**Product:** wheelchair stair climber with a roll-on platform, driven by battery and steered by one attendant

**Who needs it and why**
- Schools, stations and blocks of flats without a lift. One trained attendant takes a seated person up or down in their own wheelchair.

**Goals**
- Payload 160 kg, chair included
- Stairs up to 35 degrees, risers up to 200 mm
- 6.5 m/min up at full load; 10 m/min down
- 30 minutes of running on one charge

**Must fit**
- Chairs with 420 mm clear between the wheels, up to 620 mm over them, main wheels 22 inches or larger
- Push handles of 22 mm tube, 760 to 950 mm above the floor and 240 to 440 mm apart
- 12 V, to suit the chargers our dealers stock

**Size and mass**
- Ready for loading: at most 1,500 mm long, and through an 850 mm doorway
- At most 95 kg complete
- Upper part and drive part separate without tools

**Safety**
- Stops and holds on the stairs when the attendant lets go
- Drives a passenger only when they are secured in the travelling position
- With a flat battery, can still be brought down by hand

**Environment**
- Indoors and covered entrances; splash-proof to IPX4

**Volume and cost**
- 300 a year for five years
- Build cost of 3,500 euros, with tooling spread over those 1,500 machines

Processes and suppliers are open.

---

**What the stair asks**

Machine and payload come to 84 + 160 = 244 kg, or 2.39 kN. At 35 degrees, 1.37 kN acts along the slope. Sliding friction, taken as 0.15, adds 0.29 kN. The tracks must pull 1.66 kN at 0.108 m/s, which is 180 W.

**Decisions**

1. **Two tracks carry the load.** A wheel cluster is shorter, but the attendant balances the chair on one axle. A centre of mass only 50 mm off that axle puts 160 x 9.81 x 0.05 = 78 N m into their hands. Tracks rest on the step edges instead.

2. **The lower run is 700 mm long.** At 35 degrees with 200 mm risers, step edges lie 200 / sin 35 = 349 mm apart, so 700 mm always covers two. A 600 mm run would at times cover one. Behind the run the track rises at 43 degrees to an idler whose axle is 206 mm above the ground with the tracks flat. A 200 mm riser therefore meets the track below that axle. The pivot, though, lies 600 mm along the run and 184 mm over it, so chair and platform weigh on it just 600 - 184 tan 35 - 280 / cos 35 = 129 mm from its lower end. When the lowest edge is 349 mm up, the machine tips downhill: the run must grow at that end by more than 349 - 129 = 220 mm, the length to be worked out for the widest steps. The platform's front tie, now 87 mm before the tracks, must then be led over them; whether low footrests clear both must be checked.

3. **One motor drives both tracks through spur gears.** Both sprockets are keyed to one shaft, so the tracks can't run apart; two motors would need speed matching. A worm gear would hold the load by itself. At about 55% efficiency it would need some 330 W and, with a motor of 70% efficiency, 39 A, while even 30 Ah lead blocks give only about 30 A for half an hour.
   - Ratio: 76/13 x 53/11 x 43/11 = 110.
   - Motor: 210 W at 2,150 rpm gives 0.93 N m, so about 93 N m at the shaft with 91% gear efficiency. The need is 1.66 kN x 53 mm = 88 N m. The motor is wound to run so at 10.5 V, to which a lead battery falls, and the board gives it no more.
   - Peak is 162 N m at the 50 A limit, or 3.1 kN of track pull. The track's cords break at 15 kN.
   - At that peak the final mesh carries 162 / 0.043 = 3.8 kN. Nine tenths reach the right 6204 bearing, across 1.5 kN from its track if both tracks pull alike: about 3.7 kN, against a static rating of 6.5 kN.
   - The gears after the motor's own pinion are case-hardened 16MnCr5, in a case milled from aluminium plate.

4. **A spring-applied brake sits on the motor's tail.** Its 3 N m becomes 330 N m at the shaft, against 72 N m from the slope. It closes when the button is released. A 6 mm hexagon key through the left rail winds the machine down against it.

5. **Each rail is one casting.** It holds the track guide, motor bay, machined faces and tension slot. A steel weldment of the same shape would weigh nearly three times as much. Die-casting tools for two hands can't be recovered over 1,500 machines, so the rails are sand-cast in A356 and milled where they mate. Hollow 12 mm dowels round the four front bolts take the drive reaction in shear.

6. **The track slides on acetal.** Rollers would leave gaps into which a step edge could push the belt. A 6 mm strip supports it from 58 mm behind the sprocket's axle to well up the incline, with screw heads 2 mm below the surface.

7. **The passenger leans back with the mast.** Upright, the mast already leans back 3 degrees from square to the tracks. It reclines 44 degrees more and so leans back about 12 degrees on the steepest stair. With chair and platform centred some 0.28 m before the pivot, the moment is 178 x 9.81 x 0.28 = 490 N m. The lock bar is 165 mm from the pivot and sees 3 kN, shared by two latches. Their teeth are undercut by 8 degrees, so load draws them shut. A hand-fitted pin would make the attendant stoop while holding the chair. A hood over the release pedal must first be raised by a pull at the handlebar. Upright, the load lies no nearer the pivot, so reclining it takes at least 490 / 0.98 = 500 N at the handlebar, less what a foot on the tipping levers gives. Longer levers or a gas spring must be worked out.

8. **The platform is two runways of folded aluminium channel on steel beams.** Their decks lie 81 to 84 mm up, and 370 mm ramps slope at 13 degrees. Ramps at 10 degrees would be about 470 mm long and bring the machine to some 1,590 mm, over the limit. Ramps of 228 mm would slope at 21 degrees, where a 160 kg chair pushes back with 160 x 9.81 x sin 21 = 562 N and can roll back on its one attendant. At 13 degrees 160 x 9.81 x sin 13 = 353 N are left to hold, which must be tested with one attendant. Folded, these ramps lean back 10 degrees and reach 87 + 370 cos 10 = 451 mm above the floor; whether a wide chair's footrests clear them must be tested too. Steel ribs stand under the main wheels. If one rib took half the payload 109 mm out, it would see 800 x 109 / 385 = 226 MPa, within S355.

9. **Clamps adjust to the chair.** The carriage moves 95 mm up and down in 19 mm steps, and each clamp moves 50 mm either way.

10. **The cover is vacuum-formed ABS.** It is about a metre long. An injection mould that size would add tens of euros to every cover over 1,500 machines. Three knobs hold it, and it carries no leads.

**Supply, leads and interlocks**

- Two sealed 6 V, 20 Ah blocks sit between the rails, with a 50 A breaker and a plug that mates as the pack is lowered.
- Key, stop button, recline switch and latch switch are in series. Any break drops relay, bridge and brake.
- A rocker on the nose moves the drive part alone, and only with the mast unplugged.
- Motor and brake leads run along the left rail, inboard of the track. The panel loom runs inside the mast and makes a loop across its foot to a socket on the electrical box.

**Making 300 a year**

- Laser-cut, deburred on every edge and folded: channels, ramps, brackets, battery case, housings
- Sawn, bent and welded: mast, handlebar, beams
- Turned or milled: shafts, sprocket hubs, gear case, electrical box, clamp blocks
- Sprocket tooth gaps: drilled in the blank before turning, since the track's teeth are round
- Bought: tracks, motor, brake, bearings, cells, switches, webbing, travel wheels

**Assembly and service**

1. Lower the three geared shafts into the case together and close it; add bearing plate, motor and brake.
2. Bolt the rails to the case and battery tray, with the pivot frame between them.
3. Lay the leads, fit the motor guard and close the electrical box.
4. Press the keyed hubs into the sprockets. Fit rollers, sprockets, idlers and tracks; tension the tracks; add travel wheels and battery.
5. Hook the mast on its shaft, screw on the keepers with their jaws under it, insert the lock pins and plug in the loom.
6. Fit the cover, then the platform.

For transport, the plug and two lock pins release the upper part.

**Check against the brief**

| Target | Verdict |
|---|---|
| 35 degrees, 160 kg | 93 N m against 88 by calculation, or against 88 x 255 / 244 = 92 if the machine grows to 95 kg; friction to be tested. Missed with this run, on which the machine tips |
| 200 mm risers | Two step edges covered at 35 degrees, with only 2 mm to spare. Shallower stairs with such risers space them wider, so at times one: missed with this run, and to be tested |
| 6.5 m/min up | Not yet shown: 19.5 rpm x 333 mm = 6.5 by calculation, with nothing to spare, down to 10.5 V at the motor. One wound for 12 V would then fall to 6.5 x 10.5 / 12 = 5.7 or less. The board lets the motor take 25 x 12 / 10.5 = 29 A for 30 minutes. To be tested |
| 10 m/min down | About 10 expected; to be tested |
| 30 minutes | 25 A takes 12.5 Ah of 20; lead cells give less at that rate, about half, so missed: larger blocks are needed, for which the longer run must make room. Those of 30 Ah give about 15 Ah, against 15.5 if 29 A for the motor and 2 A for brake and control flow throughout, so they must exceed 31 Ah. To be tested |
| Chair and handles | Widths met: 382 mm inside at the ramps' walls and 666 mm outside between the ends of their spring studs, the narrowest places. Handle range covered, with the forks gripping the tube about 100 mm below the handle. Wheels of 22 inches meet the tipping levers' pegs unless their axle stands about 100 mm before the handle tubes, larger ones even sooner: the pegs must move. Wheel sizes, and footrests over the longer run and beside the folded ramps, to be tested |
| 12 V | Met, two 6 V blocks in series. Charging is fused at 5 A, so the dealers must be asked for their chargers' current and plug |
| 1,500 mm long | Met, about 1,490 |
| 850 mm doorway | Met, 741 |
| 95 kg | Met by the model, 84 estimated; the larger battery and longer run add to it, so to be summed again |
| Separates without tools | Met: plug, lock pins and keepers are all worked by hand |
| Holds on release; hand lowering | Provided by brake and hexagon key; to be tested. The key takes 2.4 N m and 115 turns a step, so a cordless driver for it has to be looked into |
| Drives only when secured | Partly missed: switches prove that the mast is reclined and latched, but nothing senses the clamps, belt or straps, which the attendant must check. Buckle, forks and straps each need a switch in the same series; how the leads follow the carriage and clamps has to be worked out |
| IPX4 | To be tested, above all at the electrical box |
| Cost | Not shown: parts, work and tooling must be summed against 3,500 euros. Served by sand-cast rails, formed cover, folded sheet and a single motor |

**Weak spots**

- The rail's wedge rib is 20 mm thick beside a 10 mm web and may shrink in casting. The first castings need sectioning or X-ray.
- The loom's loop clears the box lid and pivot shaft by only about 1 mm, so its length must be set as the cord grip is closed.
- If one track took the whole peak torque, the shaft's key would press on an aluminium bore with 16.2 kN / 53 mm² = 306 MPa, which is too much. Each sprocket therefore has a hub of tempered 42CrMo4, 44 mm across, pressed in and keyed on its outside, where the aluminium sees 7.4 kN / 53 mm² = 139 MPa. On the right, the bearing would also see 3.06 x 201.5 / 162 = 3.8 kN across 3.4 kN, about 5.1 kN. That is over the 5 kN of a 6004, so the drive shaft runs in 6204 bearings, rated 6.5 kN. As these measure 47 x 14 mm, the lid and bearing plate are 2 mm thicker round them. A stalled track must be tested.
- Still to be checked: loosening of the sprocket bolts, strain relief on a battery lead and heat relief on the control board. The lead needs a clamp, whose place has to be worked out.

**Open points**

The model that follows doesn't yet have the longer run with its front tie, the larger blocks, the help in reclining, the moved pegs, the switches on buckle, forks and straps, or the lead's clamp.

- Holding up its release: tipping, reclining, wheel fit, roll-back, unsecured passengers, a stalled track, burns and running time
- Mass: to be summed again
- Cost: still to be summed

design.py (build123d, millimetres) builds the pieces and their assembly, and ends with product, the parts list, where each made piece names the folder of its shop programs. Its other words: bodies: what moves as one, the first standing still; joins: how the copies of a body hold; joints: a tree, each at 0 in the pose drawn; stops: copies that meet at the end of a range; couples: gears, screws, belts and cables; followers: pushed along until they touch; rolls: how it runs on the floor; springs: their two ends; cables: drawn only; order: each copy with the way it comes from, and how far; show: about six seconds of the product at work; along: threaded on before the wire is fixed; slings: cloth or cord fast to two bodies; carries: the load of its use; yearly: how many are made in a year; spec: the ratings, loads, sizes and flows of such a product; drives: what moves each axis; tools: tool points with their payload. Part 1 of 5:

FILE: design.py
"""Tracked stair climber for a wheelchair, with a roll-on platform. Front is -x, left is -y."""
from functools import cache
from math import acos, asin, atan2, cos, degrees, dist, hypot, pi, radians, sin, sqrt, tan

from build123d import *


X, Y, Z = Vector(1, 0, 0), Vector(0, 1, 0), Vector(0, 0, 1)
CUT = Mode.SUBTRACT
PITCH = {3: 0.5, 4: 0.7, 5: 0.8, 6: 1.0, 8: 1.25, 10: 1.5, 12: 1.75, 16: 1.5}
CLEAR = {3: 3.4, 4: 4.5, 5: 5.5, 6: 6.6, 8: 9, 10: 11}


def polar(radius, angle, centre=(0, 0)):
    return centre[0] + radius * cos(radians(angle)), centre[1] + radius * sin(radians(angle))


def slanted(along, across, angle, centre=(0, 0)):
    return polar(across, angle + 90, polar(along, angle, centre))


def bearing_of(a, b):
    return degrees(atan2(b[1] - a[1], b[0] - a[0]))


# ---- Drive unit: (x, z) from the drive shaft, y from the middle ----
SHAFT_Z, NOSE_DOWN = 72, 1.3  # it stands on the track noses and the two travel wheels
PIVOT, IDLER, KNEE = (600, 112), (863, 134), (700, 54)
GAUGE, TRACK_W, TRACK_PITCH, LUG_PITCH = 241, 51, 22.2, 39
TIP_R, KNEE_R, ROLLER_R = 46, 100, 25  # the inner teeth's tips lie on the first two, and the rollers press on the lugs
TOOTH_H, CARCASS, LUG_H = 6, 11, 9
TRACK_T = TOOTH_H + CARCASS + LUG_H
INCLINE = bearing_of(KNEE, IDLER) + degrees(asin((KNEE_R - TIP_R) / dist(KNEE, IDLER)))
DRUM_Y, DRUM_W, DISH, HUB_BORE, HUB_Y = 94, 53, 4, 44, 132  # sprockets and idlers
SPROCKET_TEETH, GROOVE_D, GROOVE_R = 15, 11, 51.3
RING_D, RING_T, RING_FLAT = 112, 1.5, 35
RING_SCREWS = [polar(28, a) for a in (60, 180, 300)]

RAIL_Y, RAIL_W, WEB_T, LIP_T, DRAFT = 90, 61, 10, 4, 1.5
STRIP_T, STRIP_W, FOOT_FROM, FOOT_RUN = 6, 50, 54, 123
STRIP_SCREWS, STRIP_RUN_SCREW = (95, 275, 440, 620), 100
SUNK, SUNK_D = 2.02, 13  # an M4 head lies so far under a sliding face, in this countersink
GUIDE_TOP, WEDGE_X, WEDGE_TOP = STRIP_T + 8, (245, 375), -19  # the wedge rib runs from the motor's bay down to the guide
PAD_Y, ARM_Y, BOSS_Y, LEVER_BOSS_Y = 88, 76, 126, 84.5  # the rail's machined faces
CASE_BOLTS, TRAY_BOLTS = [(80, -21), (80, 21)], [(270, -10), (497, -10)]
DOWEL_D, DOWEL_L, DOWEL_SEAT, DOWEL_HOLE, DOWEL_ROOM = 12, 16, 6, 12.05, 11  # a hollow dowel round each rail bolt takes the drive's reaction in shear
MARK_SCREWS = [(413, -14), (437, -4)]
TIE_HOLES = [(305, 21), (470, 21)]  # take the cable ties
CLAMP_HOLES = [TIE_HOLES[0], (730, -18)]  # hold the casting while it is milled
TIE_BAR, SPRING_ANCHOR = (812, 94), (812, 64)
TENSION_ANGLE, TENSION_TIP, TENSION_SLOT = 40, 33, (-12, 6)

# Spur train, 110 : 1; each stage is module, pinion teeth, wheel teeth
FIRST, SECOND, FINAL, SHIFT = (1, 13, 76), (1.5, 11, 53), (2, 11, 43), 0.4
CENTRES = [m * (a + b) / 2 for m, a, b in (FINAL, SECOND, FIRST)]
MOTOR_ANGLE = 2 * 360 / FIRST[2]
THIRD_AT, SECOND_AT = (CENTRES[0], 0), (CENTRES[0] + CENTRES[1], 0)
MOTOR_AT = polar(CENTRES[2], MOTOR_ANGLE, SECOND_AT)
CASE_Y, CASE_FLOOR, SPLIT_Y, LID_FLOOR = 14, 27, 56, 74
FIRST_Y, SECOND_Y, FINAL_Y = (29, 38.5), (40, 54), (55, 73)
CASE_SCREWS = [(29, 43), (29, -43), (80, 43), (80, -43), (160, 41), (160, -30)]
CASE_DOWELS, NOSE_SCREWS = [(46, 46.5), (138, -36)], [(8, 38), (32, 30)]
MOTOR_D, MOTOR_L, MOTOR_PILOT, BRAKE_L = 76, 122, 30, 30
MOTOR_SCREWS = [(MOTOR_AT[0] + a, MOTOR_AT[1] + b) for a in (-31, 31) for b in (-31, 31)]
BRAKE_KEY, WIND_HEX, WIND_HOLE = (5, MOTOR_L + 3, MOTOR_L + 15, 3), 6, 9  # a hexagon key in the motor's tail winds the machine down by hand
SKID_X, SKID_Z, SKID_T, SKID_SCREWS = (108, 200), 45.3, 2, [(122, 20), (186, 20)]  # the guard between the motor and the left track
TUBE_D, TUBE_SPIGOT, SPIGOT_L = 55, 49, 5
SEAT_BOSS_D, SEAT_BOSS_H = 58, 2  # the lid and the bearing plate are so much thicker round the drive shaft's bearings
CASE_TIE, CASE_TIE_D, TIE_SPIGOT, TIE_WEB, TIE_HEAD = (80, 0), 20, 12, 5, 11
BALL_BEARING = {6000: (10, 26, 8), 6002: (15, 32, 9), 6204: (20, 47, 14)}
PRESS, PLAY = 0.03, 0.06  # on the diameter of a shaft
SEAT, JOURNAL = 0.02, 0.01  # a bearing's turning ring is tight: its seat in aluminium is N7, its journal m5
SLIP, END_FLOAT = 0.02, 0.3  # the gear case's outer rings stand still: they slide in H7 seats, and each shaft has end float

WHEEL_PIVOT, WHEEL_D, WHEEL_W, WHEEL_Y, WHEEL_ARM, WHEEL_SWING = (677, -26), 100, 32, 166, 66, 35  # swung up, the tyre lies inside the lugs' roots
WHEEL_ARM_Y, WHEEL_ARM_T, WHEEL_HEAD_Y = 152, 8, 170
WHEEL_LEVER, WHEEL_LEVER_T, WHEEL_SQUARE, WHEEL_SHAFT_D = 46, 8, 16, 22
WHEEL_STOP, WHEEL_STOP_ANGLE, WHEEL_STOP_D = 30, 40, 10
WHEEL_STOP_AT = polar(WHEEL_STOP, WHEEL_STOP_ANGLE, WHEEL_PIVOT)
STUD_D, STUD_L, STUD_NECK, STUD_THREAD = 10, 20, 12, 11

TRAY_Z, TRAY_T, TRAY_X = -40, 2.5, (206, 530)
PACK_X, PACK_W, PACK_H, PACK_T = (212, 494), 161.4, 99, 1.2
BLOCK = (125, 157, 83)  # a 6 V 20 Ah block on its side
PACK_Z = TRAY_Z + TRAY_T
PACK_TOP = PACK_Z + PACK_H + PACK_T
PAD_T, PAD_ROOM, SIDE_PAD_T, PACK_HANDLE = 20, 14.8, 1.5, (275, 415)  # the foam is squeezed by a quarter to a third
POST_D, PLUG_AT, PLUG_Z, PLUG_PLAY = 14, (508, 18), 40, 1
HOOK_AT, HOOK_Z = (PACK_X[1] + 0.5 + POST_D / 2, -14), PACK_TOP + 0.5  # the hook's post is the pack's rear stop
PLUG_SCREWS = [(PLUG_AT[1] + y, PLUG_Z + 6) for y in (-13, 13)]  # (y, z)
RESET_AT, RESET_SLOT = (238, -44), (28, 12)  # the breaker's button lies under this slot in the cover
BREAKER_AT, BREAKER_LUG, BREAKER_STUD = (RESET_AT[0] + 8, RESET_AT[1]), 22, 7
BOX_X, BOX_Z, BOX_LID_T = (650, 800), (30, 97), 3
BOX_SIDE, BOX_END, BOX_FLOOR, GASKET_T, GASKET_ROOM = 4.5, 16, 10, 3, 2
BOX_SCREWS, GLAND_Z, GLANDS = [(657, 84), (793, 84)], 66, (-36, -12, 36)
RELAY_AT, SOCKET_AT, BOARD_AT, BOARD_SIZE, BOARD_NOTCH = (700, 31), (720, 0), (725, 0), (110, 90), (-7, 14)  # (x, y); the board is notched for the relay
SOCKET_TURN, SOCKET_FLAT, SOCKET_PLAY = -40, 7.2, 0.3  # a flat clocks the socket, so that the loom leaves its plug toward the right
BOARD_HOLES = [(-50, -40), (-50, 9), (-2, 40), (12, -4), (50, -40), (50, 40)]
TERMINALS = {"plus": (-33, 6), "minus": (-47, -4), "motor A": (-47, -20), "motor B": (12, -20)}  # M4 screw terminals on the board
BOARD_PLUGS = {"relay": (0, 24), "mast": (27, 39), "rocker": (16, -39), "brake": (31, -39)}  # where pin 1 stands
GUIDE_Y, GUIDE_T = 52, 4

COVER_T, NOSE_Z, DECK_Z = 2.4, 57, 97
NOSE_KNOB, ROCKER, REAR_KNOB = (20, 0), (60, 0), (511, 50)  # (x, y)
ROCKER_HOLE, ROCKER_BEZEL, ROCKER_WINDOW = (22.4, 13, 1.6), (34, 20, 8), (36, 22, 9)  # it sits in the nose bracket, and looks through the cover
BRACKET_Z, BRACKET_T = NOSE_Z - COVER_T - 1.5, 3
# x; heights of the centre panel, the ledge and the shoulder; half widths at the shoulder and at z = 0; shoulder radius
# The skirt's edge lies in one plane, on which the cover is held for trimming
COVER_ROWS = [(-66, 30, 35, 42, 156, 159, 12), (-45, 44, 53, 64, 156, 159.5, 12), (-20, 54, 65, 76, 156, 159.5, 12), (2, NOSE_Z, 68, 79, 156, 159.5, 12),
              (88, NOSE_Z, 69, 80, 156, 159.6, 13), (130, 85, 81, 81, 156, 159.7, 13), (300, 90, 85, 86, 156, 159.9, 14), (462, 95, 91, 92, 156, 160, 14),
              (492, DECK_Z, DECK_Z, 96, 154, 160.6, 14), (528, DECK_Z, DECK_Z, 101, 153, 161, 15), (556, 122, 128, 130, 153, 160.5, 20), (590, 162, 164, 162, 153, 161, 24),
              (630, 174, 174, 172, 153, 163.2, 24), (730, 178, 178, 177, 153, 168.1, 22), (775, 190, 190, 190, 153, 169.3, 22), (820, 213, 213, 213, 153, 171.2, 22),
              (862, 224, 224, 224, 153, 172, 22), (900, 216, 216, 216, 153, 171, 22), (936, 190, 190, 190, 153, 168.5, 22)]
COVER_SKIRT = [(-72, 62), (-4, 9, 20), (570, 22, 30), (662, 82, 70), (775, 101, 120), (912, 183, 40), (942, 222)]
COVER_WINDOW = [(557, 62, 10), (650, 62, 80), (770, 93, 120), (950, 93)]  # (x, y) of one half
COVER_NOTCH = [(-42, 70, 10), (-80, 70)]  # the nose's middle is trimmed from above

# ---- Mast: (u, w) from the pivot, u to the rear and w upward ----
MAST_LEAN, RECLINE = 1.5, 44
MAST_D, MAST_W, MAST_T, MAST_R, MAST_ENDS = 40, 60, 2.5, 6, (47, 969)
BACK, SIDE = MAST_D / 2, MAST_W / 2
CHEEK_Y, CHEEK_T, CHEEK_TOP, HOOK_R, PIVOT_D = 40, 6, 262, 40, 25
CLIP_Y = CHEEK_Y + CHEEK_T + 0.2
FOOT_T, FOOT_HOLES, POCKET_W, POCKET_SIZE = 4, [(y, 15) for y in (-35, 0, 35)], (46, 88), (50, 18)
KEEPER_AT, LOCK_PIN_AT, KEEPER_FRONT = (9, 74), (50, 84), PIVOT_D / 2 + 1  # both lie over the guide plates when the mast is upright
LOCK_R, LOCK_ANGLE, LOCK_D = 165, 72, 20
LOCK_HOME = polar(LOCK_R, LOCK_ANGLE)  # the lock bar, as the reclined mast meets it
LOCK_BAR = polar(LOCK_R, LOCK_ANGLE - MAST_LEAN - NOSE_DOWN - RECLINE, PIVOT)
LATCH_AT, LATCH_Y, LATCH_T, LATCH_SWING = (7, 165), 33.5, 6, 26
TOOTH_LEAN, TOOTH_PLAY, TOOTH_BITE = 8, 1.2, 9.5  # the tooth is undercut, so that its load draws the latch shut
LATCH_STOP, LATCH_TAIL, LATCH_ANCHOR = (24, 183), (-13, 165), (-13, 70)
LATCH_TIE, LATCH_TIE_D = (45, 202), 8  # it presses the upper switch only while the latches are shut
PEDAL, GUARD_AT, GUARD_W, GUARD_T, GUARD_SWING = (118, 238), (33, 232), 79, 3, 30
LEVER_AT, LEVER_D, LEVER_T, LEVER_Y, LEVER_BEND, LEVER_L, LEVER_DIP = (-5, 191), 27, 3, 175, 55, 194, 33
PEG_D, PEG_END, PEG_AT = 22, 315, 178
BAR_AT, BAR_D, BAR_Y, BAR_BEND, BAR_END, GRIP_D, GRIP_FROM = (-9, 983), 22, 173, 48, 870, 34, 63
HOUSING_Y, HOUSING_T, HOUSING_TOP, HOUSING_LOW = 48, 1.5, (80, 984), (36, 836)
HOUSING_SLOPE = bearing_of(HOUSING_LOW, HOUSING_TOP)
KEY_AT, BELT_AT, PANEL_SCREW = (13, 885), (8, 836), (41, 950)
KEY_DEPTH, KEY_BORE = 36, 22  # key switch and charging socket reach into a cross hole in the mast, which is open to the rear for their leads
STOP_AT, BUTTONS, LAMPS, METER_AT = (56, 0), [(54, -29), (54, 29)], [(33, -32), (33, 32), (33, 20)], (30, -6)  # (u, y)
PULL_STUDS, PULL_TRAVEL = (24, 44), 14  # along the housing's back
HEAD_W, HEAD_H, HEAD_REACH, HEAD_HALF, FRONT_T = 905, 94, 86, 92, 2
GAUGE_W, GAUGE_L, GAUGE_SCREWS = 172, 166, (-70, 70)
LOOM_HOLE, SWITCH_HOLE, CABLE_Y = 930, 128, 17
CORD_GRIP_AT = (0, -15)  # (u, y); left of the middle, so that the loom winds across the mast's foot in a wide loop

CARRIAGE_W, CARRIAGE_T, CARRIAGE_PLAY, LINER_T, BACK_T = (585, 688), 4, 0.6, 10, 36  # the play at each face takes the tube's tolerance and its paint
CARRIAGE_Y = SIDE + CARRIAGE_PLAY
CARRIAGE_FRONT, CARRIAGE_REAR = -BACK - CARRIAGE_PLAY - LINER_T, BACK + CARRIAGE_PLAY
CARRIAGE_SCREWS, LINER_SCREWS = [(34, 620), (34, 676)], (600, 673)
INDEX_W, INDEX_PITCH, LIFT = 597, 19, 95  # push handles 760 to 950 above the floor
ARM_AT, ARM_S, ARM_T, ARM_R, ARM_END, ARM_PEG = (-20, 658), 25, 4, 5, 234, 262
BLOCK_Y, BLOCK_HALF, BLOCK_W, BOSS_W = (160, 212), 19, (-26, 19), (-14, 22)  # from the arm's axis
BLOCK_HOLE, BLOCK_DROP = 25.5, 0.2  # the clamp screw draws the hole's roof onto the arm
WIDTH_RANGE, WIDTH_SLOT, LEVER_TURN = (-50, 50), 6, 60  # push handles 240 to 440 apart
CLAMP_Y, STOP_Y, HORN_T, HORN_LEAN = 178, 170, 6, 16
FORK_AT, FORK_T, FORK_SWING, FORK_PIN_R, FORK_PIN_ANGLE = (-34, 192), 10, 50, 16, 115
STOPPER_AT = polar(FORK_PIN_R, FORK_PIN_ANGLE, FORK_AT)
CHAIR_TUBE = (-31, 170)  # a push handle's 22 mm upright lies here
PIN_NOSE, PIN_OUT, PIN_LIFT, PIN_CHAMBER, PIN_STEM = 20, 8, 9, 33, 41

# ---- Platform: (x, z) from the floor under the drive shaft ----
CHANNEL_X, CHANNEL_Y, CHANNEL_Z, CHANNEL_H, SHEET_T = (-55, 601), (176, 354), 78, 30, 3
FRONT_END, FRONT_Y = 115, (179.5, 350.5)
FRONT_Z = CHANNEL_Z + SHEET_T
HINGE_R, HINGE_L, LEAF_W, LEAF_T, LEAF_SCREWS = 3, 140, 24, 1.5, (-52, 0, 52)
HINGE = (-197, FRONT_Z + SHEET_T + HINGE_R)
RAMP_L, RAMP_Y, RAMP_H = 370, (188, 344), 26
RAMP_MID, RAMP_UNDER = sum(RAMP_Y) / 2, HINGE_R + SHEET_T
RAMP_DIP = degrees(asin(HINGE[1] / hypot(RAMP_L, RAMP_UNDER)) - atan2(RAMP_UNDER, RAMP_L))
HINGE_GAP = RAMP_UNDER * tan(radians(RAMP_DIP / 2))  # the decks' ends meet when the ramp is down
RAMP_FOLD = RAMP_DIP + degrees(atan2(HINGE_GAP, RAMP_H - RAMP_UNDER) + acos(-HINGE_R / hypot(HINGE_GAP, RAMP_H - RAMP_UNDER)))
RAMP_STUD, CHANNEL_STUD = (-96, 7), (-120, 94)  # the spring passes under the hinge when the ramp is down, and holds it there
RAMP_HOLES = [(x, y) for x in (-345, -121) for y in (-58, 58)]  # from the hinge and from the ramp's middle
BEAM_S, BEAM_T, BEAM_END, TIE_X, TIE_H, TIE_T, TIE_HALF = 25, 3, 582, -172, 40, 2, 340
DECK_BOLTS, DECK_BOLT_Y, BEAM_SCREWS = (0, 75, 564), 192, (129, 236)
RIB_X, RIB_L, RIB_T = (400, 515), 135, 5  # where the chair's main wheels stand
LEG_Y, LEG_S, LEG_CAP, FRONT_ANCHOR = 271, 25, 5, (139, 60)
UPRIGHT_X, UPRIGHT_W, FRAME_T, UPRIGHT_TOP, UPRIGHT_BOLTS = 564, 32, 8, 334, (133, 200, 269)
UPRIGHT_Y = CHANNEL_Y[0] - FRAME_T
HANGER_Y = UPRIGHT_Y - FRAME_T
STAY_FOOT, STAY_TOP, WALL_BOLT, BEAM_BOLTS = (325, 96), (535, 254), (452, 96), [(470, 65.5), (545, 65.5)]
CROSS_Z, CROSS_T, POST_Y, POST_TOP, TOP_BAR_Z = 364, 15, 92, 516, 487
POST_BOLTS, ANCHOR_BOLT, LUG_BOLTS = [(564, 430), (564, 397)], (564, 462), [(594, 441), (613, 414)]
EAR_BOLT_W, EAR_Y, EAR_SLEEVE_D = 295, SIDE + 1, 16

UNIT = Pos(0, 0, SHAFT_Z) * Rot(0, -NOSE_DOWN, 0)
MAST = UNIT * Pos(PIVOT[0], 0, PIVOT[1]) * Rot(0, NOSE_DOWN + MAST_LEAN, 0)
RAMP = Pos(HINGE[0], 0, HINGE[1]) * Rot(0, -RAMP_DIP, 0)
BACK_FACE = MAST * Pos(HOUSING_LOW[0], 0, HOUSING_LOW[1]) * Rot(0, 90 - HOUSING_SLOPE, 0)  # z runs up the housing's back


def spot(frame, x, y, z):
    """A point of the drive unit, the mast or a ramp, in the product's frame."""
    return (frame * Pos(x, y, z)).position


def side_view(frame, point):
    p = spot(frame, point[0], 0, point[1])
    return p.X, p.Z


WHEEL_DROP = NOSE_DOWN + degrees(asin((side_view(UNIT, WHEEL_PIVOT)[1] - WHEEL_D / 2) / WHEEL_ARM))
WHEEL_AT = polar(WHEEL_ARM, -WHEEL_DROP, WHEEL_PIVOT)
EAR_BOLT = side_view(MAST, (BACK + 0.2 + EAR_SLEEVE_D / 2, EAR_BOLT_W))


# ---- Features that many pieces share ----
def profile(*corners):
    """A face from corners (x, y) or (x, y, radius)."""
    points, runs = [Vector(c[0], c[1]) for c in corners], []
    for k, corner in enumerate(corners):
        here, radius = points[k], corner[2] if len(corner) > 2 else 0
        back, on = (points[k - 1] - here).normalized(), (points[(k + 1) % len(points)] - here).normalized()
        half = acos(max(-1, min(1, back.dot(on)))) / 2
        reach = radius / tan(half)
        runs.append([here + back * reach, here + (back + on).normalized() * (radius / sin(half) - radius), here + on * reach] if radius else [here])
    edges = []
    for run, following in zip(runs, runs[1:] + runs[:1]):
        if len(run) > 1:
            edges.append(Edge.make_three_point_arc(*run))
        if (run[-1] - following[0]).length > 1e-6:
            edges.append(Edge.make_line(run[-1], following[0]))
    face = Face(Wire(edges))
    return face if face.normal_at().Z > 0 else -face


def mirrored(half):
    """A face from the corners of its upper half."""
    return profile(*half, *((x, -y, *radius) for x, y, *radius in half[::-1]))


def folded(points, thickness, radius=None):
    """The section of a folded sheet: one face follows the points, the metal lies to their left."""
    radius, face, other = radius or thickness, [], []
    for k, p in enumerate(points):
        before = bearing_of(points[k - 1], p) if k else bearing_of(p, points[1])
        turn = (bearing_of(p, points[k + 1]) - before + 180) % 360 - 180 if 0 < k < len(points) - 1 else 0
        face.append((*p, radius + thickness * (turn > 0) if turn else 0))
        other.append((*polar(thickness / cos(radians(turn / 2)), before + turn / 2 + 90, p), radius + thickness * (turn < 0) if turn else 0))
    return profile(*face, *other[::-1])


def channel(low, high, height, thickness):
    return folded([(low, height), (low, 0), (high, 0), (high, height)], thickness)


def discs(diameter, *centres, mode=Mode.ADD):
    with Locations(*centres):
        Circle(diameter / 2, mode=mode)


def holes(diameter, *centres):
    discs(diameter, *centres, mode=CUT)


def slot(a, b, width, mode=Mode.ADD):
    with Locations(((a[0] + b[0]) / 2, (a[1] + b[1]) / 2)):
        SlotCenterToCenter(dist(a, b), width, rotation=bearing_of(a, b), mode=mode)


def arc_slot(centre, radius, start, sweep, width):
    """Room for a pin that swings about the centre; its ends are the stops."""
    ends = [polar(radius, a, centre) for a in (start, start + sweep)]
    rim = lambda r: [polar(r, start + sweep * k / 2, centre) for k in range(3)]
    outer, inner, way = rim(radius + width / 2), rim(radius - width / 2), 90 if sweep > 0 else -90
    arcs = [outer, (outer[2], polar(width / 2, start + sweep + way, ends[1]), inner[2]), inner[::-1], (inner[0], polar(width / 2, start - way, ends[0]), outer[0])]
    add(Face(Wire([Edge.make_three_point_arc(*a) for a in arcs])), mode=CUT)


def drafted(face, depth, top=None):
    """Raises a face from the parting at z = 0, narrowing by the draft."""
    foot = face.outer_wire()
    head = top.outer_wire() if top else foot.offset_2d(-abs(depth) * tan(radians(DRAFT)), Kind.INTERSECTION)
    add(Solid.make_loft([foot, Pos(0, 0, depth) * head], ruled=True))


def block(xs, ys, zs, mode=Mode.ADD):
    with Locations((min(xs), min(ys), min(zs))):
        Box(*(abs(b - a) for a, b in (xs, ys, zs)), align=Align.MIN, mode=mode)


def spun(corners, mode=Mode.ADD):
    """Revolves corners (radius, z) about z."""
    revolve(Plane.XZ * profile(*corners), Axis.Z, mode=mode)


def stepped(start, steps, edge=0.5, mode=Mode.ADD):
    """A shaft or a bore along z: steps are (diameter, where it ends). Both ends have a chamfer."""
    corners, z, flare = [(0, start)], start, 1 if mode == CUT else -1
    for k, (d, end) in enumerate(steps):
        first, last = k == 0 and edge, k == len(steps) - 1 and edge
        corners += [(d / 2 + flare * edge, z), (d / 2, z + edge)] if first else [(d / 2, z)]
        corners += [(d / 2, end - edge), (d / 2 + flare * edge, end)] if last else [(d / 2, end)]
        z = end
    spun(corners + [(0, z)], mode)


def at(x, y, z, way=Z, turn=0):
    """A place whose z points along way, and whose x stays as near to the product's as it can."""
    way = Vector(way).normalized()
    across = X - way * way.X if abs(way.X) < 0.99 else Y - way * way.Y
    return Plane((x, y, z), across, way).location * Rot(0, 0, turn)


def drilled(place, *steps, blind=False, countersink=0):
    """A hole from the place, against its z: steps are (diameter, depth). A blind one ends in the drill's point."""
    corners, depth = [(0, 0)], 0
    for d, end in steps:
        corners += [(countersink / 2, 0), (d / 2, (d - countersink) / 2)] if countersink and not depth else [(d / 2, -depth)]
        corners.append((d / 2, -end))
        depth = end
    corners.append((0, -depth - blind * steps[-1][0] / 2 / tan(radians(59))))
    add(place * Solid.revolve(Plane.XZ * profile(*corners), 360, Axis.Z), mode=CUT)


def tapped(place, size, depth):
    drilled(place, (size, depth), (round(size - PITCH[size], 1), depth + 3 * PITCH[size]), blind=True)


def keyway(radius, z0, z1, width):
    """A seat for a DIN 6885 A key, on the +x side of a shaft."""
    with BuildSketch(Plane.YZ.offset(radius - 0.6 * width)) as seat:
        slot((0, z0 + width / 2), (0, z1 - width / 2), width)
    extrude(seat.sketch, width, mode=CUT)


def hub_keyway(radius, z0, z1, width):
    block((0, radius + 0.4 * width + 0.3), (-width / 2, width / 2), (z0, z1), CUT)


def gear(module, teeth, shift):
    """Involute teeth of 20 degrees with 0.08 modules of backlash; one tooth points along +x."""
    pitch, alpha = module * teeth / 2, radians(20)
    base, tip, root = pitch * cos(alpha), pitch + module * (1 + shift), pitch - module * (1.25 - shift)
    roll = lambda r: tan(acos(base / r)) - acos(base / r) if r > base else 0
    half = lambda r: degrees((pi / 2 + 2 * shift * tan(alpha) - 0.04) / teeth + roll(pitch) - roll(r))
    foot = root + 0.3 * module
    flank = [(r, half(r)) for r in (foot + (tip - foot) * k / 4 for k in range(5))]
    edges, step = [], 360 / teeth
    for k in range(teeth):
        rising, falling = [polar(r, k * step - a) for r, a in flank], [polar(r, k * step + a) for r, a in flank[::-1]]
        edges += [Edge.make_spline([Vector(p) for p in rising]), Edge.make_line(rising[-1], falling[0]), Edge.make_spline([Vector(p) for p in falling]),
                  Edge.make_three_point_arc(falling[-1], polar(root, (k + 0.5) * step), polar(foot, (k + 1) * step - flank[0][1]))]
    return Face(Wire(edges))


def box_section(width, height, wall, radius):
    RectangleRounded(width, height, radius)
    RectangleRounded(width - 2 * wall, height - 2 * wall, max(radius - wall, 0.5), mode=CUT)


def bent_tube(points, radius, outside, inside=0):
    with BuildLine() as path:
        FilletPolyline(*points, radius=radius)
    with BuildSketch(Plane(points[0], z_dir=Vector(points[1]) - Vector(points[0]))) as section:
        Circle(outside / 2)
        if inside:
            Circle(inside / 2, mode=CUT)
    sweep(section.sketch, path.wire())


def strap_planes(stations):
    """Four cross-sections to each step of a strap through stations (point, the way its width lies)."""
    points = [Vector(p) for p, _ in stations]
    knots = [sum((b - a).length for a, b in zip(points, points[1:k + 1])) for k in range(len(points))]
    rims = [p + Vector(way).normalized() * 10 for p, (_, way) in zip(points, stations)]
    middle, rim = (Edge.make_spline(row, parameters=knots).geom_adaptor() for row in (points, rims))
    planes = []
    for t in [a + (b - a) * k / 4 for a, b in zip(knots, knots[1:]) for k in range(4)] + knots[-1:]:
        here, way = Vector(middle.Value(t)), Vector(middle.DN(t, 1)).normalized()
        across = Vector(rim.Value(t)) - here
        planes.append(Plane(here, across - way * across.dot(way), way))
    return planes


def webbing(stations, width, thickness):
    add(Solid.make_loft([Wire.make_rect(width, thickness, plane) for plane in strap_planes(stations)]))

# ---- Rails and tracks ----
def guide_band(low, high, start=FOOT_FROM, run=FOOT_RUN):
    """A band along the lower run, the knee and the incline, between two heights over the track's inner teeth."""
    def line(height):
        r = KNEE_R - height
        return [(start, KNEE[1] - r), (KNEE[0] + r * tan(radians(INCLINE / 2)), KNEE[1] - r, r), slanted(run, -r, INCLINE, KNEE)]
    return profile(*line(low), *line(high)[::-1])


def on_guide(height, y):
    """The places of the slide strip's screws, facing the track."""
    x, z = slanted(STRIP_RUN_SCREW, height - KNEE_R, INCLINE, KNEE)
    return [at(a, y, KNEE[1] - KNEE_R + height, -Z) for a in STRIP_SCREWS] + [at(x, y, z, (sin(radians(INCLINE)), 0, -cos(radians(INCLINE))))]


def rail_pads():
    """The inner faces that are machined: outline and distance from the middle."""
    arm = lambda along, across, *r: (*slanted(along, across, TENSION_ANGLE, IDLER), *r)
    x, z = WHEEL_PIVOT
    return [(profile((66, -33, 8), (94, -33, 8), (94, 33, 8), (66, 33, 8)), PAD_Y),
            *((profile(*((a + p, b + q, 8) for p, q in ((-17, -20), (17, -20), (17, 16), (-17, 16)))), PAD_Y) for a, b in TRAY_BOLTS),
            (profile((x - 19, z - 17, 15), (x + 20, z - 17, 15), (x + 37, z + 8, 10), (x + 37, z + 33, 10), (x + 6, z + 33, 10), (x - 19, z + 14, 15)), LEVER_BOSS_Y),
            (profile((562, -22, 6), (634, -22, 6), (PIVOT[0] + 19, PIVOT[1] + 21, 19), (PIVOT[0] - 19, PIVOT[1] + 21, 19)), ARM_Y),
            (profile((742, -12, 6), (772, -12, 10), arm(-50, -24, 60), arm(TENSION_TIP + 2, -19, 6), arm(TENSION_TIP + 2, 19, 6), arm(-110, 24, 40)), ARM_Y)]


def rail_rooms(reach=0):
    """The track's groove and the motor's bay, which cores form; reach lengthens them into prints."""
    groove = Pos(0, 0, LIP_T) * extrude(guide_band(-12 - reach, STRIP_T, FOOT_FROM - 5 - reach, FOOT_RUN + 5 + reach), RAIL_W - 2 * LIP_T, dir=Z, mode=Mode.PRIVATE)
    with BuildPart() as bay:
        with BuildSketch(Plane.XZ.offset(34)):
            add(profile((106, -3 - reach), (243, -3 - reach), (243, RAIL_W - 7, 5), (106, RAIL_W - 7, 5)))
        extrude(amount=-70 - reach)
    return groove, bay.part


RAIL_BOSSES = [(p, 25, BOSS_Y - RAIL_Y) for p in CASE_BOLTS] + [(WHEEL_PIVOT, 38, RAIL_W + 0.5)]  # centre, diameter, height


def rail_blank(stock=0):
    """The left rail as the pattern shapes it. z runs outward from the parting, which is the web's inner face."""
    with BuildPart() as rail:
        lean = RAIL_W * tan(radians(DRAFT))
        drafted(guide_band(-11.5, GUIDE_TOP), RAIL_W, guide_band(lean - 11.5, GUIDE_TOP - lean, FOOT_FROM + lean, FOOT_RUN - lean))
        drafted(profile((62, -40), (738, -40), (824, 38), (810, 90, 3), (762, 8, 45), (640, 8, 60), (585, 30, 60), (120, 30, 30), (98, 36, 20), (62, 36, 8)), WEB_T)
        drafted(profile((99, -42), (250, -42), (250, 28, 5), (99, 28, 5)), RAIL_W - 1)
        drafted(profile((WEDGE_X[0], -39), (WEDGE_X[1], -39), (WEDGE_X[1], -33), (WEDGE_X[0], WEDGE_TOP)), RAIL_W - 1)
        for p, d, high in RAIL_BOSSES:
            add(Pos(*p) * Solid.make_cone(d / 2, d / 2 - (high + stock) * tan(radians(DRAFT)), high + stock))
        drafted(profile((69, -38), (104, -38), (104, -21), (69, -21)), BOSS_Y - RAIL_Y - 1)  # joins the lower boss to the guide
        for face, y in rail_pads():
            drafted(face, y - RAIL_Y - stock)
    return rail.part


RAIL_IN_UNIT = at(0, -RAIL_Y, 0, -Y)


@cache
def machined_rail():
    inner = ARM_Y - RAIL_Y
    with BuildPart() as rail:
        add(rail_blank())
        add(rail_rooms(), mode=CUT)
        with BuildSketch(Plane.XY.offset(inner)):
            slot(*(polar(s, TENSION_ANGLE, IDLER) for s in TENSION_SLOT), 20.2)
            discs(20, PIVOT)
            add(profile(*(slanted(TENSION_TIP + a, b, TENSION_ANGLE, IDLER) for a, b in ((0, -25), (5, -25), (5, 25), (0, 25)))))
        extrude(amount=-inner, mode=CUT)
        with BuildSketch():
            discs(CLEAR[8], *CASE_BOLTS)
            discs(CLEAR[6], *TRAY_BOLTS)
            discs(7, *TIE_HOLES, CLAMP_HOLES[1])
            discs(WHEEL_STOP_D - PRESS, WHEEL_STOP_AT)
            discs(WHEEL_SHAFT_D, WHEEL_PIVOT)
            discs(5, *MARK_SCREWS)
        extrude(amount=RAIL_W + 1, both=True, mode=CUT)
        for p in CASE_BOLTS:
            drilled(at(*p, PAD_Y - RAIL_Y, -Z), (DOWEL_HOLE, DOWEL_ROOM))
        drilled(at(*TIE_BAR, inner, -Z), (12, 9), blind=True)
        tapped(at(*SPRING_ANCHOR, inner, -Z), 6, STUD_THREAD + 2)
        drilled(at(*polar(TENSION_TIP, TENSION_ANGLE, IDLER), inner / 2, (*polar(1, TENSION_ANGLE), 0)), (CLEAR[6], 22))
        for place in on_guide(STRIP_T, -GAUGE / 2):
            if place.position.X < WEDGE_X[1]:
                tapped(RAIL_IN_UNIT.inverse() * place, 4, 7.5)
            else:
                drilled(RAIL_IN_UNIT.inverse() * place, (4, GUIDE_TOP - STRIP_T + 1))
    return rail.part


@cache
def make_left_rail():
    """The motor's tail lies in this rail's bay."""
    with BuildPart() as rail:
        add(machined_rail())
        drilled(at(*MOTOR_AT, RAIL_W), (WIND_HOLE, 8))
        for p in SKID_SCREWS:
            drilled(at(*p, RAIL_W), (4, 8))
    return rail.part


@cache
def make_right_rail():
    return mirror(machined_rail(), Plane.XY)


SKID_Y = RAIL_Y + RAIL_W - 1


def make_motor_guard():
    """The left track's slack run rides over it, clear of the motor, the brake and their leads."""
    (front, rear), inner = SKID_X, RAIL_Y + 2
    with BuildPart() as guard:
        extrude(Plane.XZ.offset(inner) * folded([polar(12, 210, (front, SKID_Z)), (front, SKID_Z), (rear, SKID_Z), polar(12, -30, (rear, SKID_Z))], SKID_T), SKID_Y - inner - 5, dir=-Y)
        extrude(Plane.YZ.offset(front + 3) * folded([(-SKID_Y, 13), (-SKID_Y, SKID_Z), (-inner, SKID_Z)], SKID_T), rear - front - 6, dir=X)
        for x, z in SKID_SCREWS:
            drilled(at(x, -SKID_Y, z, Y), (CLEAR[4], SKID_T))
    return guard.part


def make_slide_strip():
    with BuildPart() as strip:
        extrude(Plane.XZ * guide_band(0, STRIP_T, FOOT_FROM + 4, FOOT_RUN - 4), STRIP_W / 2, both=True)
        for place in on_guide(0, 0):
            drilled(place, (CLEAR[4], STRIP_T), countersink=SUNK_D)
    return strip.part


def track_path():
    """The track's runs and wraps, anticlockwise from the sprocket: (length at the cords, a run's start or a wrap's centre, heading, radius at the teeth's tips)."""
    wheels = [((0, 0), TIP_R), (KNEE, KNEE_R), (IDLER, TIP_R), (PIVOT, -ROLLER_R - TRACK_T)]
    spans = [(bearing_of(a, b) + degrees(asin((p - q) / dist(a, b))), sqrt(dist(a, b) ** 2 - (p - q) ** 2)) for (a, p), (b, q) in zip(wheels, wheels[1:] + wheels[:1])]
    path = []
    for k, (centre, r) in enumerate(wheels):
        before, (after, length) = spans[k - 1][0], spans[k]
        wrap = (after - before) % 360 if r > 0 else -((before - after) % 360)
        path += [(radians(wrap) * (r + TOOTH_H + 1), centre, before, r), (length, polar(r, after - 90, centre), after, 0)]
    return path


def make_track():
    """A bought endless belt on steel cords, with round, nylon-faced teeth inside and scalloped lugs outside."""
    path = track_path()
    length = sum(p[0] for p in path)

    def point(s, out):
        s %= length
        for run, origin, heading, r in path:
            if s <= run:
                break
            s -= run
        return polar(r + out, heading - 90 + degrees(s / (r + TOOTH_H + 1)), origin) if r else slanted(s, -out, heading, origin)

    def edge(a, b, c):
        straight = abs(dist(a, b) + dist(b, c) - dist(a, c)) < 1e-4
        return Edge.make_line(a, c) if straight else Edge.make_three_point_arc(a, b, c)

    under = radians(360 - path[0][2] % 360) * (TIP_R + TOOTH_H + 1)  # a lug stands under the drive shaft
    front = under - pi / 2 * (TIP_R + TOOTH_H + 1)  # and a tooth lies before it
    teeth, lugs, inside, outside = round(length / TRACK_PITCH), round(length / LUG_PITCH), [], []
    for k in range(teeth):
        s, step = front + k * length / teeth, length / teeth
        inside += [edge(point(s - 4.8, TOOTH_H), point(s, 0), point(s + 4.8, TOOTH_H)), edge(point(s + 4.8, TOOTH_H), point(s + step / 2, TOOTH_H), point(s + step - 4.8, TOOTH_H))]
    for k in range(lugs):
        s, step = under + k * length / lugs, length / lugs
        outside += [edge(point(s - 3, TRACK_T), point(s, TRACK_T), point(s + 3, TRACK_T)), edge(point(s + 3, TRACK_T), point(s + step / 2, TRACK_T - LUG_H), point(s + step - 3, TRACK_T))]
    with BuildPart() as track:
        extrude(Face(Wire(outside), [Wire(inside)]), TRACK_W, dir=Z)
    return track.part


def drum(radius):
    """What sprocket and idler share: a seat in each face for a side ring, and the recess for the shaft's bolt."""
    edge, recess = RING_FLAT + 1.4, HUB_Y - DRUM_Y
    spun([(0, DISH), (edge, DISH), (edge + DISH, 0), (radius, 0), (radius, DRUM_W), (edge + DISH, DRUM_W), (edge, DRUM_W - DISH), (HUB_BORE / 2, DRUM_W - DISH), (HUB_BORE / 2, recess), (0, recess)])
    for x, y in RING_SCREWS:
        tapped(at(x, y, DISH, -Z), 4, 9)
        tapped(at(x, y, DRUM_W - DISH), 4, 9)


def make_sprocket():
    with BuildPart() as sprocket:
        drum(TIP_R + TOOTH_H)
        stepped(DISH, [(HUB_BORE, HUB_Y - DRUM_Y)], 0, CUT)
        hub_keyway(HUB_BORE / 2, 0, DRUM_W, 6)
        with PolarLocations(GROOVE_R, SPROCKET_TEETH, 180):
            Hole(GROOVE_D / 2, DRUM_W)
    return sprocket.part


def make_sprocket_hub():
    """Pressed into the sprocket, with a key inside and a key outside; the side rings shut the outer one in."""
    low, high = DISH, HUB_Y - DRUM_Y
    with BuildPart() as hub:
        stepped(low, [(HUB_BORE + PRESS, high)])
        stepped(low, [(20, high)], mode=CUT)
        hub_keyway(10, low, high, 6)
        keyway(HUB_BORE / 2, SPROCKET_KEY[1] - DRUM_Y, SPROCKET_KEY[2] - DRUM_Y, 6)
    return hub.part


def make_idler():
    _, seat, width = BALL_BEARING[6002]
    with BuildPart() as idler:
        drum(TIP_R)
        stepped(DISH, [(seat - SEAT, DISH + width), (28, HUB_Y - DRUM_Y - width), (seat - SEAT, HUB_Y - DRUM_Y)], mode=CUT)
    return idler.part


RING_SECTION = [(HUB_BORE / 2, 0), (RING_FLAT + 0.6, 0), (RING_FLAT + 0.6 + DISH, DISH), (RING_D / 2, DISH)]


def make_side_ring():
    with BuildPart() as ring:
        revolve(Plane.XZ * folded(RING_SECTION, RING_T, 2), Axis.Z)
        with Locations(*RING_SCREWS):
            Hole(CLEAR[4] / 2, RING_T)
    return ring.part


def sleeve(outside, inside, length, edge=0.3):
    with BuildPart() as part:
        stepped(0, [(outside, length)], edge)
        stepped(0, [(inside, length)], edge, CUT)
    return part.part


def make_sprocket_spacer():
    return sleeve(26, 20.2, DRUM_Y + DISH - LID_FLOOR - BALL_BEARING[6204][2])


def make_idler_spacer():
    return sleeve(20, 15.2, HUB_Y - DRUM_Y - DISH - 2 * BALL_BEARING[6002][2])


def make_press_roller():
    return sleeve(2 * ROLLER_R, 16.2, 50, 1)


def both_ends(steps):
    """Steps (diameter, where it ends) from the middle of a shaft outward, for both halves."""
    return -steps[-1][1], [(d, -end) for (d, _), (_, end) in zip(steps[:0:-1], steps[-2::-1])] + steps


def make_idler_shaft():
    end = HUB_Y - 0.5
    with BuildPart() as shaft:
        stepped(*both_ends([(25, ARM_Y - 0.2), (20, DRUM_Y + DISH), (15, end)]))
        for s in (-1, 1):
            tapped(at(0, 0, s * end, Z * s), 8, 18)
            drilled(at(10, 0, s * (ARM_Y + RAIL_Y) / 2, X), (6, 20))  # the tension screw draws it back
    return shaft.part


def make_pivot_shaft():
    with BuildPart() as shaft:
        stepped(*both_ends([(PIVOT_D, CHEEK_Y + CHEEK_T + 0.5), (32, GUIDE_Y), (24, ARM_Y), (20 - PLAY, 92.5), (16, 143), (12, 144.4), (16, 147)]))
    return shaft.part


def make_tie_bar():
    with BuildPart() as bar:
        stepped(*both_ends([(16, ARM_Y), (12 - PLAY, ARM_Y + 8)]))
    return bar.part


def cross_bar(diameter, half, thread, depth):
    with BuildPart() as bar:
        stepped(-half, [(diameter, half)])
        for s in (-1, 1):
            tapped(at(0, 0, s * half, Z * s), thread, depth)
    return bar.part


def make_lock_bar():
    return cross_bar(LOCK_D, GUIDE_Y, 8, 18)


def make_guide_plate():
    with BuildPart() as plate:
        with BuildSketch():
            add(profile((570, 82, 20), (640, 74, 30), (822, 74, 10), (830, 104, 14), (760, 204, 16), (722, 180, 20), (600, 178, 40), (566, 130, 40)))
            add(profile((650, 104, 6), (786, 104, 6), (750, 160, 10), (650, 160, 10)), mode=CUT)
            holes(24.3, PIVOT)
            holes(16.3, TIE_BAR)
            holes(CLEAR[8], LOCK_BAR)
            holes(CLEAR[5], *BOX_SCREWS)
        extrude(amount=GUIDE_T)
    return plate.part


def stop_mark():
    """The red flag on the rail, where the attendant pauses over the top step."""
    ledge = KNEE[1] - KNEE_R + GUIDE_TOP + 0.5
    with BuildPart() as mark:
        extrude(Plane.YZ.offset(402) * folded([(ledge - 17, RAIL_W + 0.5), (ledge, RAIL_W + 0.5), (ledge, WEB_T), (8, WEB_T)], 1.5), 96, dir=X)
        block((448, 500), (ledge - 1, 10), (0, WEB_T + 6), CUT)
        with Locations(*((*p, WEB_T) for p in MARK_SCREWS)):
            Hole(CLEAR[5] / 2, 3)
    return mark.part


def make_left_stop_mark():
    return stop_mark()


def make_right_stop_mark():
    return mirror(stop_mark(), Plane.XY)


# ---- Gear case: (x, y) of these pieces is the unit's (x, z), and z runs to the left ----
# It is packed with grease; the bearings are sealed (2RS), and the split and the motor's flange are closed with liquid gasket.
def case_outline():
    return profile((-52, -52, 52), (120, -52, 100), (186, -34, 12), (186, 47, 9), (120, 52, 100), (-52, 52, 52))


def case_room():
    with BuildSketch() as room:
        for centre, d in (((0, 0), 91), (THIRD_AT, 85), (SECOND_AT, 81), (MOTOR_AT, 22)):
            discs(d, centre)
        fillet([v for v in room.vertices() if abs(v.Y) > 1 and abs(v.Y - MOTOR_AT[1]) > 1], 2)
    return room.sketch.face()


def lid_room():
    with BuildSketch() as room:
        discs(91, (0, 0))
        discs(40, THIRD_AT)
        slot(THIRD_AT, SECOND_AT, 24)
        discs(32, SECOND_AT)
    return room.sketch.face()


def lid_relief():
    return profile((124, -26, 7), (178, -20, 7), (178, 32, 7), (124, 36, 7))


def bearing_seat(centre, number, z, way, spare=0):
    """A seat with a lead-in, and a relief that keeps the shoulder off the inner ring."""
    _, d, width = BALL_BEARING[number]
    drilled(at(*centre, z, way), (d + SLIP, width + spare), (d - 6, width + 2), countersink=d + 1)


def tie_seat(place, wall):
    """For the case tie's spigot, with the screw's head sunk in the other face."""
    drilled(place, (TIE_SPIGOT, SPIGOT_L), (CLEAR[6], SPIGOT_L + TIE_WEB), (TIE_HEAD, wall))


def make_gear_case():
    depth, floor = SPLIT_Y - CASE_Y, SPLIT_Y - CASE_FLOOR
    with BuildPart() as case:
        extrude(case_outline(), depth, dir=Z)
        extrude(case_room(), floor, dir=Z, mode=CUT)
        bearing_seat(THIRD_AT, 6002, floor, -Z)
        bearing_seat(SECOND_AT, 6000, floor, -Z)
        drilled(at(0, 0, depth), (TUBE_SPIGOT, SPIGOT_L), (30, depth - floor))
        drilled(at(*MOTOR_AT, depth), (MOTOR_PILOT, 3), (22, depth))
        tie_seat(at(*CASE_TIE, depth), depth - floor)
        for p in CASE_SCREWS:
            tapped(at(*p, 0, -Z), 5, 14)
        for p in CASE_DOWELS:
            drilled(at(*p, 0, -Z), (4, 9), blind=True)
        for p in MOTOR_SCREWS + NOSE_SCREWS:
            tapped(at(*p, depth), 5, 8)
    return case.part


def make_gear_case_lid():
    depth, floor = PAD_Y - SPLIT_Y, LID_FLOOR - SPLIT_Y
    with BuildPart() as lid:
        extrude(case_outline(), depth, dir=-Z)
        extrude(lid_room(), floor, dir=-Z, mode=CUT)
        extrude(lid_relief(), depth - 5, dir=-Z, mode=CUT)
        stepped(-depth - SEAT_BOSS_H, [(SEAT_BOSS_D, 1 - depth)])
        for centre, number in (((0, 0), 6204), (THIRD_AT, 6002), (SECOND_AT, 6000)):
            bearing_seat(centre, number, -floor, Z, END_FLOAT)
        for p in CASE_SCREWS:
            drilled(at(*p, -depth, -Z), (10, 14), (CLEAR[5], depth))
        for p in CASE_DOWELS:
            drilled(at(*p, 0), (4.05, 9), blind=True)
        for p in CASE_BOLTS:
            drilled(at(*p, -depth, -Z), (DOWEL_D - PRESS, DOWEL_SEAT))
            tapped(at(*p, DOWEL_SEAT - depth, -Z), 8, 17)
    return lid.part


PLATE_T = PAD_Y - LID_FLOOR + SPIGOT_L


def bearing_plate_outline():
    return profile((-31, -31, 30), (94, -35, 10), (94, 35, 10), (-31, 31, 30))


def make_bearing_plate():
    with BuildPart() as plate:
        extrude(bearing_plate_outline(), PLATE_T, dir=Z)
        stepped(PLATE_T - 1, [(SEAT_BOSS_D, PLATE_T + SEAT_BOSS_H)])
        drilled(at(0, 0, 0, -Z), (TUBE_SPIGOT, SPIGOT_L))
        bearing_seat((0, 0), 6204, SPIGOT_L, -Z)
        tie_seat(at(*CASE_TIE, 0, -Z), PLATE_T)
        for p in CASE_BOLTS:
            drilled(at(*p, PLATE_T), (DOWEL_D - PRESS, DOWEL_SEAT), (8, PLATE_T))
    return plate.part


def make_case_tie():
    """Clocks the bearing plate to the gear case, and draws it onto the shaft tube."""
    ends = (0.3 - LID_FLOOR, CASE_Y + SPIGOT_L - 0.3)
    with BuildPart() as tie:
        stepped(ends[0], [(TIE_SPIGOT - PLAY, SPIGOT_L - LID_FLOOR), (CASE_TIE_D, CASE_Y), (TIE_SPIGOT - PLAY, ends[1])])
        for end, way in zip(ends, (-Z, Z)):
            tapped(at(0, 0, end, way), 6, 14)
    return tie.part


def make_shaft_tube():
    with BuildPart() as tube:
        stepped(-LID_FLOOR + 0.3, [(TUBE_SPIGOT + PRESS, -LID_FLOOR + SPIGOT_L), (TUBE_D, CASE_Y), (TUBE_SPIGOT + PRESS, CASE_Y + SPIGOT_L - 0.3)])
        stepped(-LID_FLOOR + 0.3, [(38, CASE_Y + SPIGOT_L - 0.3)], mode=CUT)
    return tube.part


# Shafts and wheels: z is the unit's y. Keys are (shaft radius, from, to, width)
SPROCKET_KEY, FINAL_KEY = (10, DRUM_Y + DISH + 3, HUB_Y - 3, 6), (11, FINAL_Y[0] + 1.5, FINAL_Y[1] - 0.5, 6)
SECOND_KEY, FIRST_KEY = (8.5, SECOND_Y[0], SECOND_Y[1] - 1, 5), (6, FIRST_Y[0] - 0.5, FIRST_Y[1] - 1, 3)
DRIVE_KEYS = [(SPROCKET_KEY[0], -SPROCKET_KEY[2], -SPROCKET_KEY[1], SPROCKET_KEY[3]), FINAL_KEY, SPROCKET_KEY]
HUB_KEYS = [(HUB_BORE / 2, *key[1:]) for key in DRIVE_KEYS[::2]]  # between the sprockets and their hubs


def make_drive_shaft():
    end, seat = HUB_Y - 0.5, LID_FLOOR + BALL_BEARING[6204][2]
    with BuildPart() as shaft:
        stepped(-end, [(20 - PRESS, -seat), (20 + JOURNAL, -LID_FLOOR), (25, FINAL_Y[0]), (22 + PRESS, LID_FLOOR - 0.2), (20 + JOURNAL, seat), (20 - PRESS, end)])
        for key in DRIVE_KEYS:
            keyway(*key)
        for s in (-1, 1):
            tapped(at(0, 0, s * end, Z * s), 8, 18)
    return shaft.part


def pinion_shaft(stage, teeth_from, teeth_to, number, key):
    journal, _, width = BALL_BEARING[number]
    with BuildPart() as shaft:
        stepped(CASE_FLOOR - width, [(journal + JOURNAL, CASE_FLOOR), (2 * key[0] + PRESS, teeth_from + 1), (2 * key[0], LID_FLOOR), (journal + JOURNAL, LID_FLOOR + width)])
        extrude(Pos(0, 0, teeth_from) * gear(stage[0], stage[1], SHIFT), teeth_to - teeth_from, dir=Z)
        keyway(*key)
    return shaft.part


def make_second_pinion():
    return pinion_shaft(SECOND, FIRST_Y[1], SECOND_Y[1] + 1, 6000, FIRST_KEY)


def make_final_pinion():
    return pinion_shaft(FINAL, SECOND_Y[1], FINAL_Y[1], 6002, SECOND_KEY)


def gear_wheel(stage, span, key, hub=0):
    width = span[1] - span[0]
    with BuildPart() as wheel:
        extrude(gear(stage[0], stage[2], -SHIFT), width, dir=Z)
        if hub:
            stepped(width, [(26.5, width + hub)], 0)
        stepped(0, [(2 * key[0], width + hub)], mode=CUT)
        hub_keyway(key[0], 0, width + hub, key[3])
    return wheel.part


def make_first_wheel():
    return gear_wheel(FIRST, FIRST_Y, FIRST_KEY)


def make_second_wheel():
    return gear_wheel(SECOND, SECOND_Y, SECOND_KEY)


def make_final_wheel():
    return gear_wheel(FINAL, FINAL_Y, FINAL_KEY, LID_FLOOR - FINAL_Y[1])

def make_motor():
    """z runs from the flange to the tail."""
    with BuildPart() as motor:
        with BuildSketch():
            RectangleRounded(MOTOR_D, MOTOR_D, 7)
            holes(CLEAR[5], *((x - MOTOR_AT[0], z - MOTOR_AT[1]) for x, z in MOTOR_SCREWS))
        extrude(amount=8)
        stepped(-2.5, [(MOTOR_PILOT - PLAY, 0), (MOTOR_D - 2, 22), (MOTOR_D, MOTOR_L - 22), (MOTOR_D - 2, MOTOR_L)])
        block((30, 50), (-12, 12), (62, 92))  # terminal box
        drilled(at(0, 0, -2.5, -Z), (15.1, 11), (60.6, MOTOR_L - 6), (10.1, MOTOR_L + 2.5))
        for p in BRAKE_SCREWS:
            drilled(at(*p, MOTOR_L), (4, 7))
    return motor.part


BRAKE_SCREWS = [polar(27, a) for a in (90, 210, 330)]


def make_motor_rotor():
    """The armature, with the first pinion cut on its shaft. Its tail has a keyseat for the brake's hub, and a hexagon socket."""
    end = MOTOR_L + BRAKE_L - 1
    with BuildPart() as rotor:
        stepped(CASE_Y - FIRST_Y[0] + 1, [(11, -3), (15, 8.8), (60, MOTOR_L - 8.8), (2 * BRAKE_KEY[0], end)], 0)
        keyway(*BRAKE_KEY)
        hexagon(WIND_HEX, end - 9, end, CUT)
        extrude(Pos(0, 0, CASE_Y - FIRST_Y[0] + 1) * gear(FIRST[0], FIRST[1], SHIFT), FIRST_Y[1] - FIRST_Y[0] + 1.5, dir=-Z)
    return rotor.part


def make_brake():
    with BuildPart() as brake:
        stepped(0, [(64, 6), (46, BRAKE_L)], 1)
        drilled(at(0, 0, 0, -Z), (17, 6.9), (39, 10.1), (17, 17), (12, BRAKE_L))
        with Locations(*BRAKE_SCREWS):
            Hole(CLEAR[4] / 2, 6)
    return brake.part


def make_brake_hub():
    """The brake's turning part: the keyed hub with its friction disc."""
    with BuildPart() as hub:
        stepped(2, [(16, 7), (38, 10), (16, 16)], 0)
        stepped(2, [(2 * BRAKE_KEY[0], 16)], 0.3, CUT)
        hub_keyway(BRAKE_KEY[0], 2, 16, BRAKE_KEY[3])
    return hub.part


# ---- Travel wheels ----
def make_wheel_shaft():
    """Hollow; its bolt draws the lever onto the square. It turns greased in the rail. z is the distance from the middle."""
    with BuildPart() as shaft:
        stepped(ARM_Y + 0.3, [(WHEEL_SHAFT_D - PLAY, WHEEL_ARM_Y + WHEEL_ARM_T), (28, WHEEL_HEAD_Y)])
        drilled(at(0, 0, WHEEL_HEAD_Y), (10.5, WHEEL_HEAD_Y))
        with BuildSketch(Plane.XY.offset(ARM_Y)):
            Circle(WHEEL_SHAFT_D)
            Rectangle(WHEEL_SQUARE, WHEEL_SQUARE, mode=CUT)
        extrude(amount=WHEEL_LEVER_T, mode=CUT)
    return shaft.part


def make_wheel_arm():
    with BuildPart() as arm:
        with BuildSketch():
            slot((0, 0), (WHEEL_ARM, 0), 34)
            holes(WHEEL_SHAFT_D + 0.2, (0, 0))
            holes(12.2, (WHEEL_ARM, 0))
        extrude(amount=WHEEL_ARM_T)
    return arm.part


def make_wheel_axle():
    end = WHEEL_Y + WHEEL_W - 1.7
    with BuildPart() as axle:
        stepped(WHEEL_ARM_Y + 1, [(12, WHEEL_ARM_Y + WHEEL_ARM_T), (18, WHEEL_Y + 1.7), (12 - PLAY, end)])
        tapped(at(0, 0, end), 6, 13)
    return axle.part


def make_wheel_lever():
    with BuildPart() as lever:
        with BuildSketch():
            add(profile((-19, -19, 16), (30, -19, 20), (44, 2, 14), (37, 34, 12), (7, WHEEL_LEVER + 10, 8), (-9, WHEEL_LEVER + 10, 8), (-19, 20, 20)))
            holes(6, (0, WHEEL_LEVER))
            arc_slot((0, 0), WHEEL_STOP, WHEEL_STOP_ANGLE - 0.5, 1 - WHEEL_SWING, WHEEL_STOP_D + 0.6)
            with BuildSketch(mode=CUT):
                Circle(WHEEL_SHAFT_D / 2 + 0.15)
                Rectangle(WHEEL_SQUARE + 0.25, WHEEL_SQUARE + 0.25, mode=Mode.INTERSECT)
        extrude(amount=WHEEL_LEVER_T)
    return lever.part


def make_spring_stud():
    with BuildPart() as stud:
        stepped(-STUD_THREAD, [(6, -2), (4.5, 0), (STUD_D, STUD_NECK - 6), (7, STUD_NECK + 5), (STUD_D, STUD_L)])
    return stud.part


def make_wheel_hub():
    half = WHEEL_W / 2
    with BuildPart() as hub:
        rim = [(6, half - 2), (14, half - 2, 1), (16, half - 5, 1), (21, half - 5, 1), (23, half - 8, 2), (30, half - 8, 2), (34, half, 1), (38, half), (38, half - 2), (36, half - 2)]
        spun(rim + [(r, -z, *more) for r, z, *more in rim[::-1]])
    return hub.part


def make_tyre():
    half = WHEEL_W / 2
    with BuildPart() as tyre:
        side = [(36, half - 2), (38, half - 2), (38, half), (WHEEL_D / 2, half - 1, 6)]
        spun(side + [(r, -z, *more) for r, z, *more in side[::-1]])
    return tyre.part


# ---- Battery and electrics: z = 0 is each piece's underside ----
def tray(xs, half, height, thickness, end_height):
    """A folded box with open corners."""
    gap = 2 * thickness + 0.4
    extrude(Plane.YZ.offset(xs[0] + gap) * channel(-half, half, height, thickness), xs[1] - xs[0] - 2 * gap, dir=X)
    extrude(Plane.XZ * channel(*xs, end_height, thickness), half - gap, both=True)


def make_battery_tray():
    """The cross member between the rails."""
    with BuildPart() as part:
        for x, z in TRAY_BOLTS:
            extrude(Plane.YZ.offset(x - 20) * channel(-PAD_Y, PAD_Y, z - TRAY_Z + 13, TRAY_T), 40, dir=X)
        extrude(Plane.XZ * folded([(PACK_X[0] - TRAY_T - 0.3, 22), (PACK_X[0] - TRAY_T - 0.3, 0), (TRAY_X[1], 0)], TRAY_T), PAD_Y - 9, both=True)
        with BuildSketch():
            add(profile((300, -52, 15), (465, -52, 15), (465, 52, 15), (300, 52, 15)))
            discs(CLEAR[6], HOOK_AT, REAR_KNOB, (REAR_KNOB[0], -REAR_KNOB[1]))
            discs(CLEAR[4], *((PLUG_AT[0], PLUG_AT[1] + a) for a in (-12, 12)))
        extrude(amount=TRAY_T, mode=CUT)
        for x, z in TRAY_BOLTS:
            drilled(at(x, -PAD_Y, z - TRAY_Z, -Y), (8.7, 2 * PAD_Y))
    return part.part


LID_SCREWS = [(x, PACK_H - 8) for x in (PACK_X[0] + 40, PACK_X[1] - 40)]
BREAKER_SCREWS = [(BREAKER_AT[0] + s * BREAKER_LUG, BREAKER_AT[1]) for s in (-1, 1)]


def make_battery_case():
    with BuildPart() as case:
        tray(PACK_X, PACK_W / 2, PACK_H - PACK_T, PACK_T, PACK_H)
        for x, z in LID_SCREWS:
            drilled(at(x, -PACK_W / 2, z, -Y), (2.4, PACK_W))
        drilled(at(PACK_X[1], PLUG_AT[1], PLUG_Z, X), (16, PACK_T))
        for y, z in PLUG_SCREWS:
            drilled(at(PACK_X[1], y, z, X), (5.4, PACK_T))
    return case.part
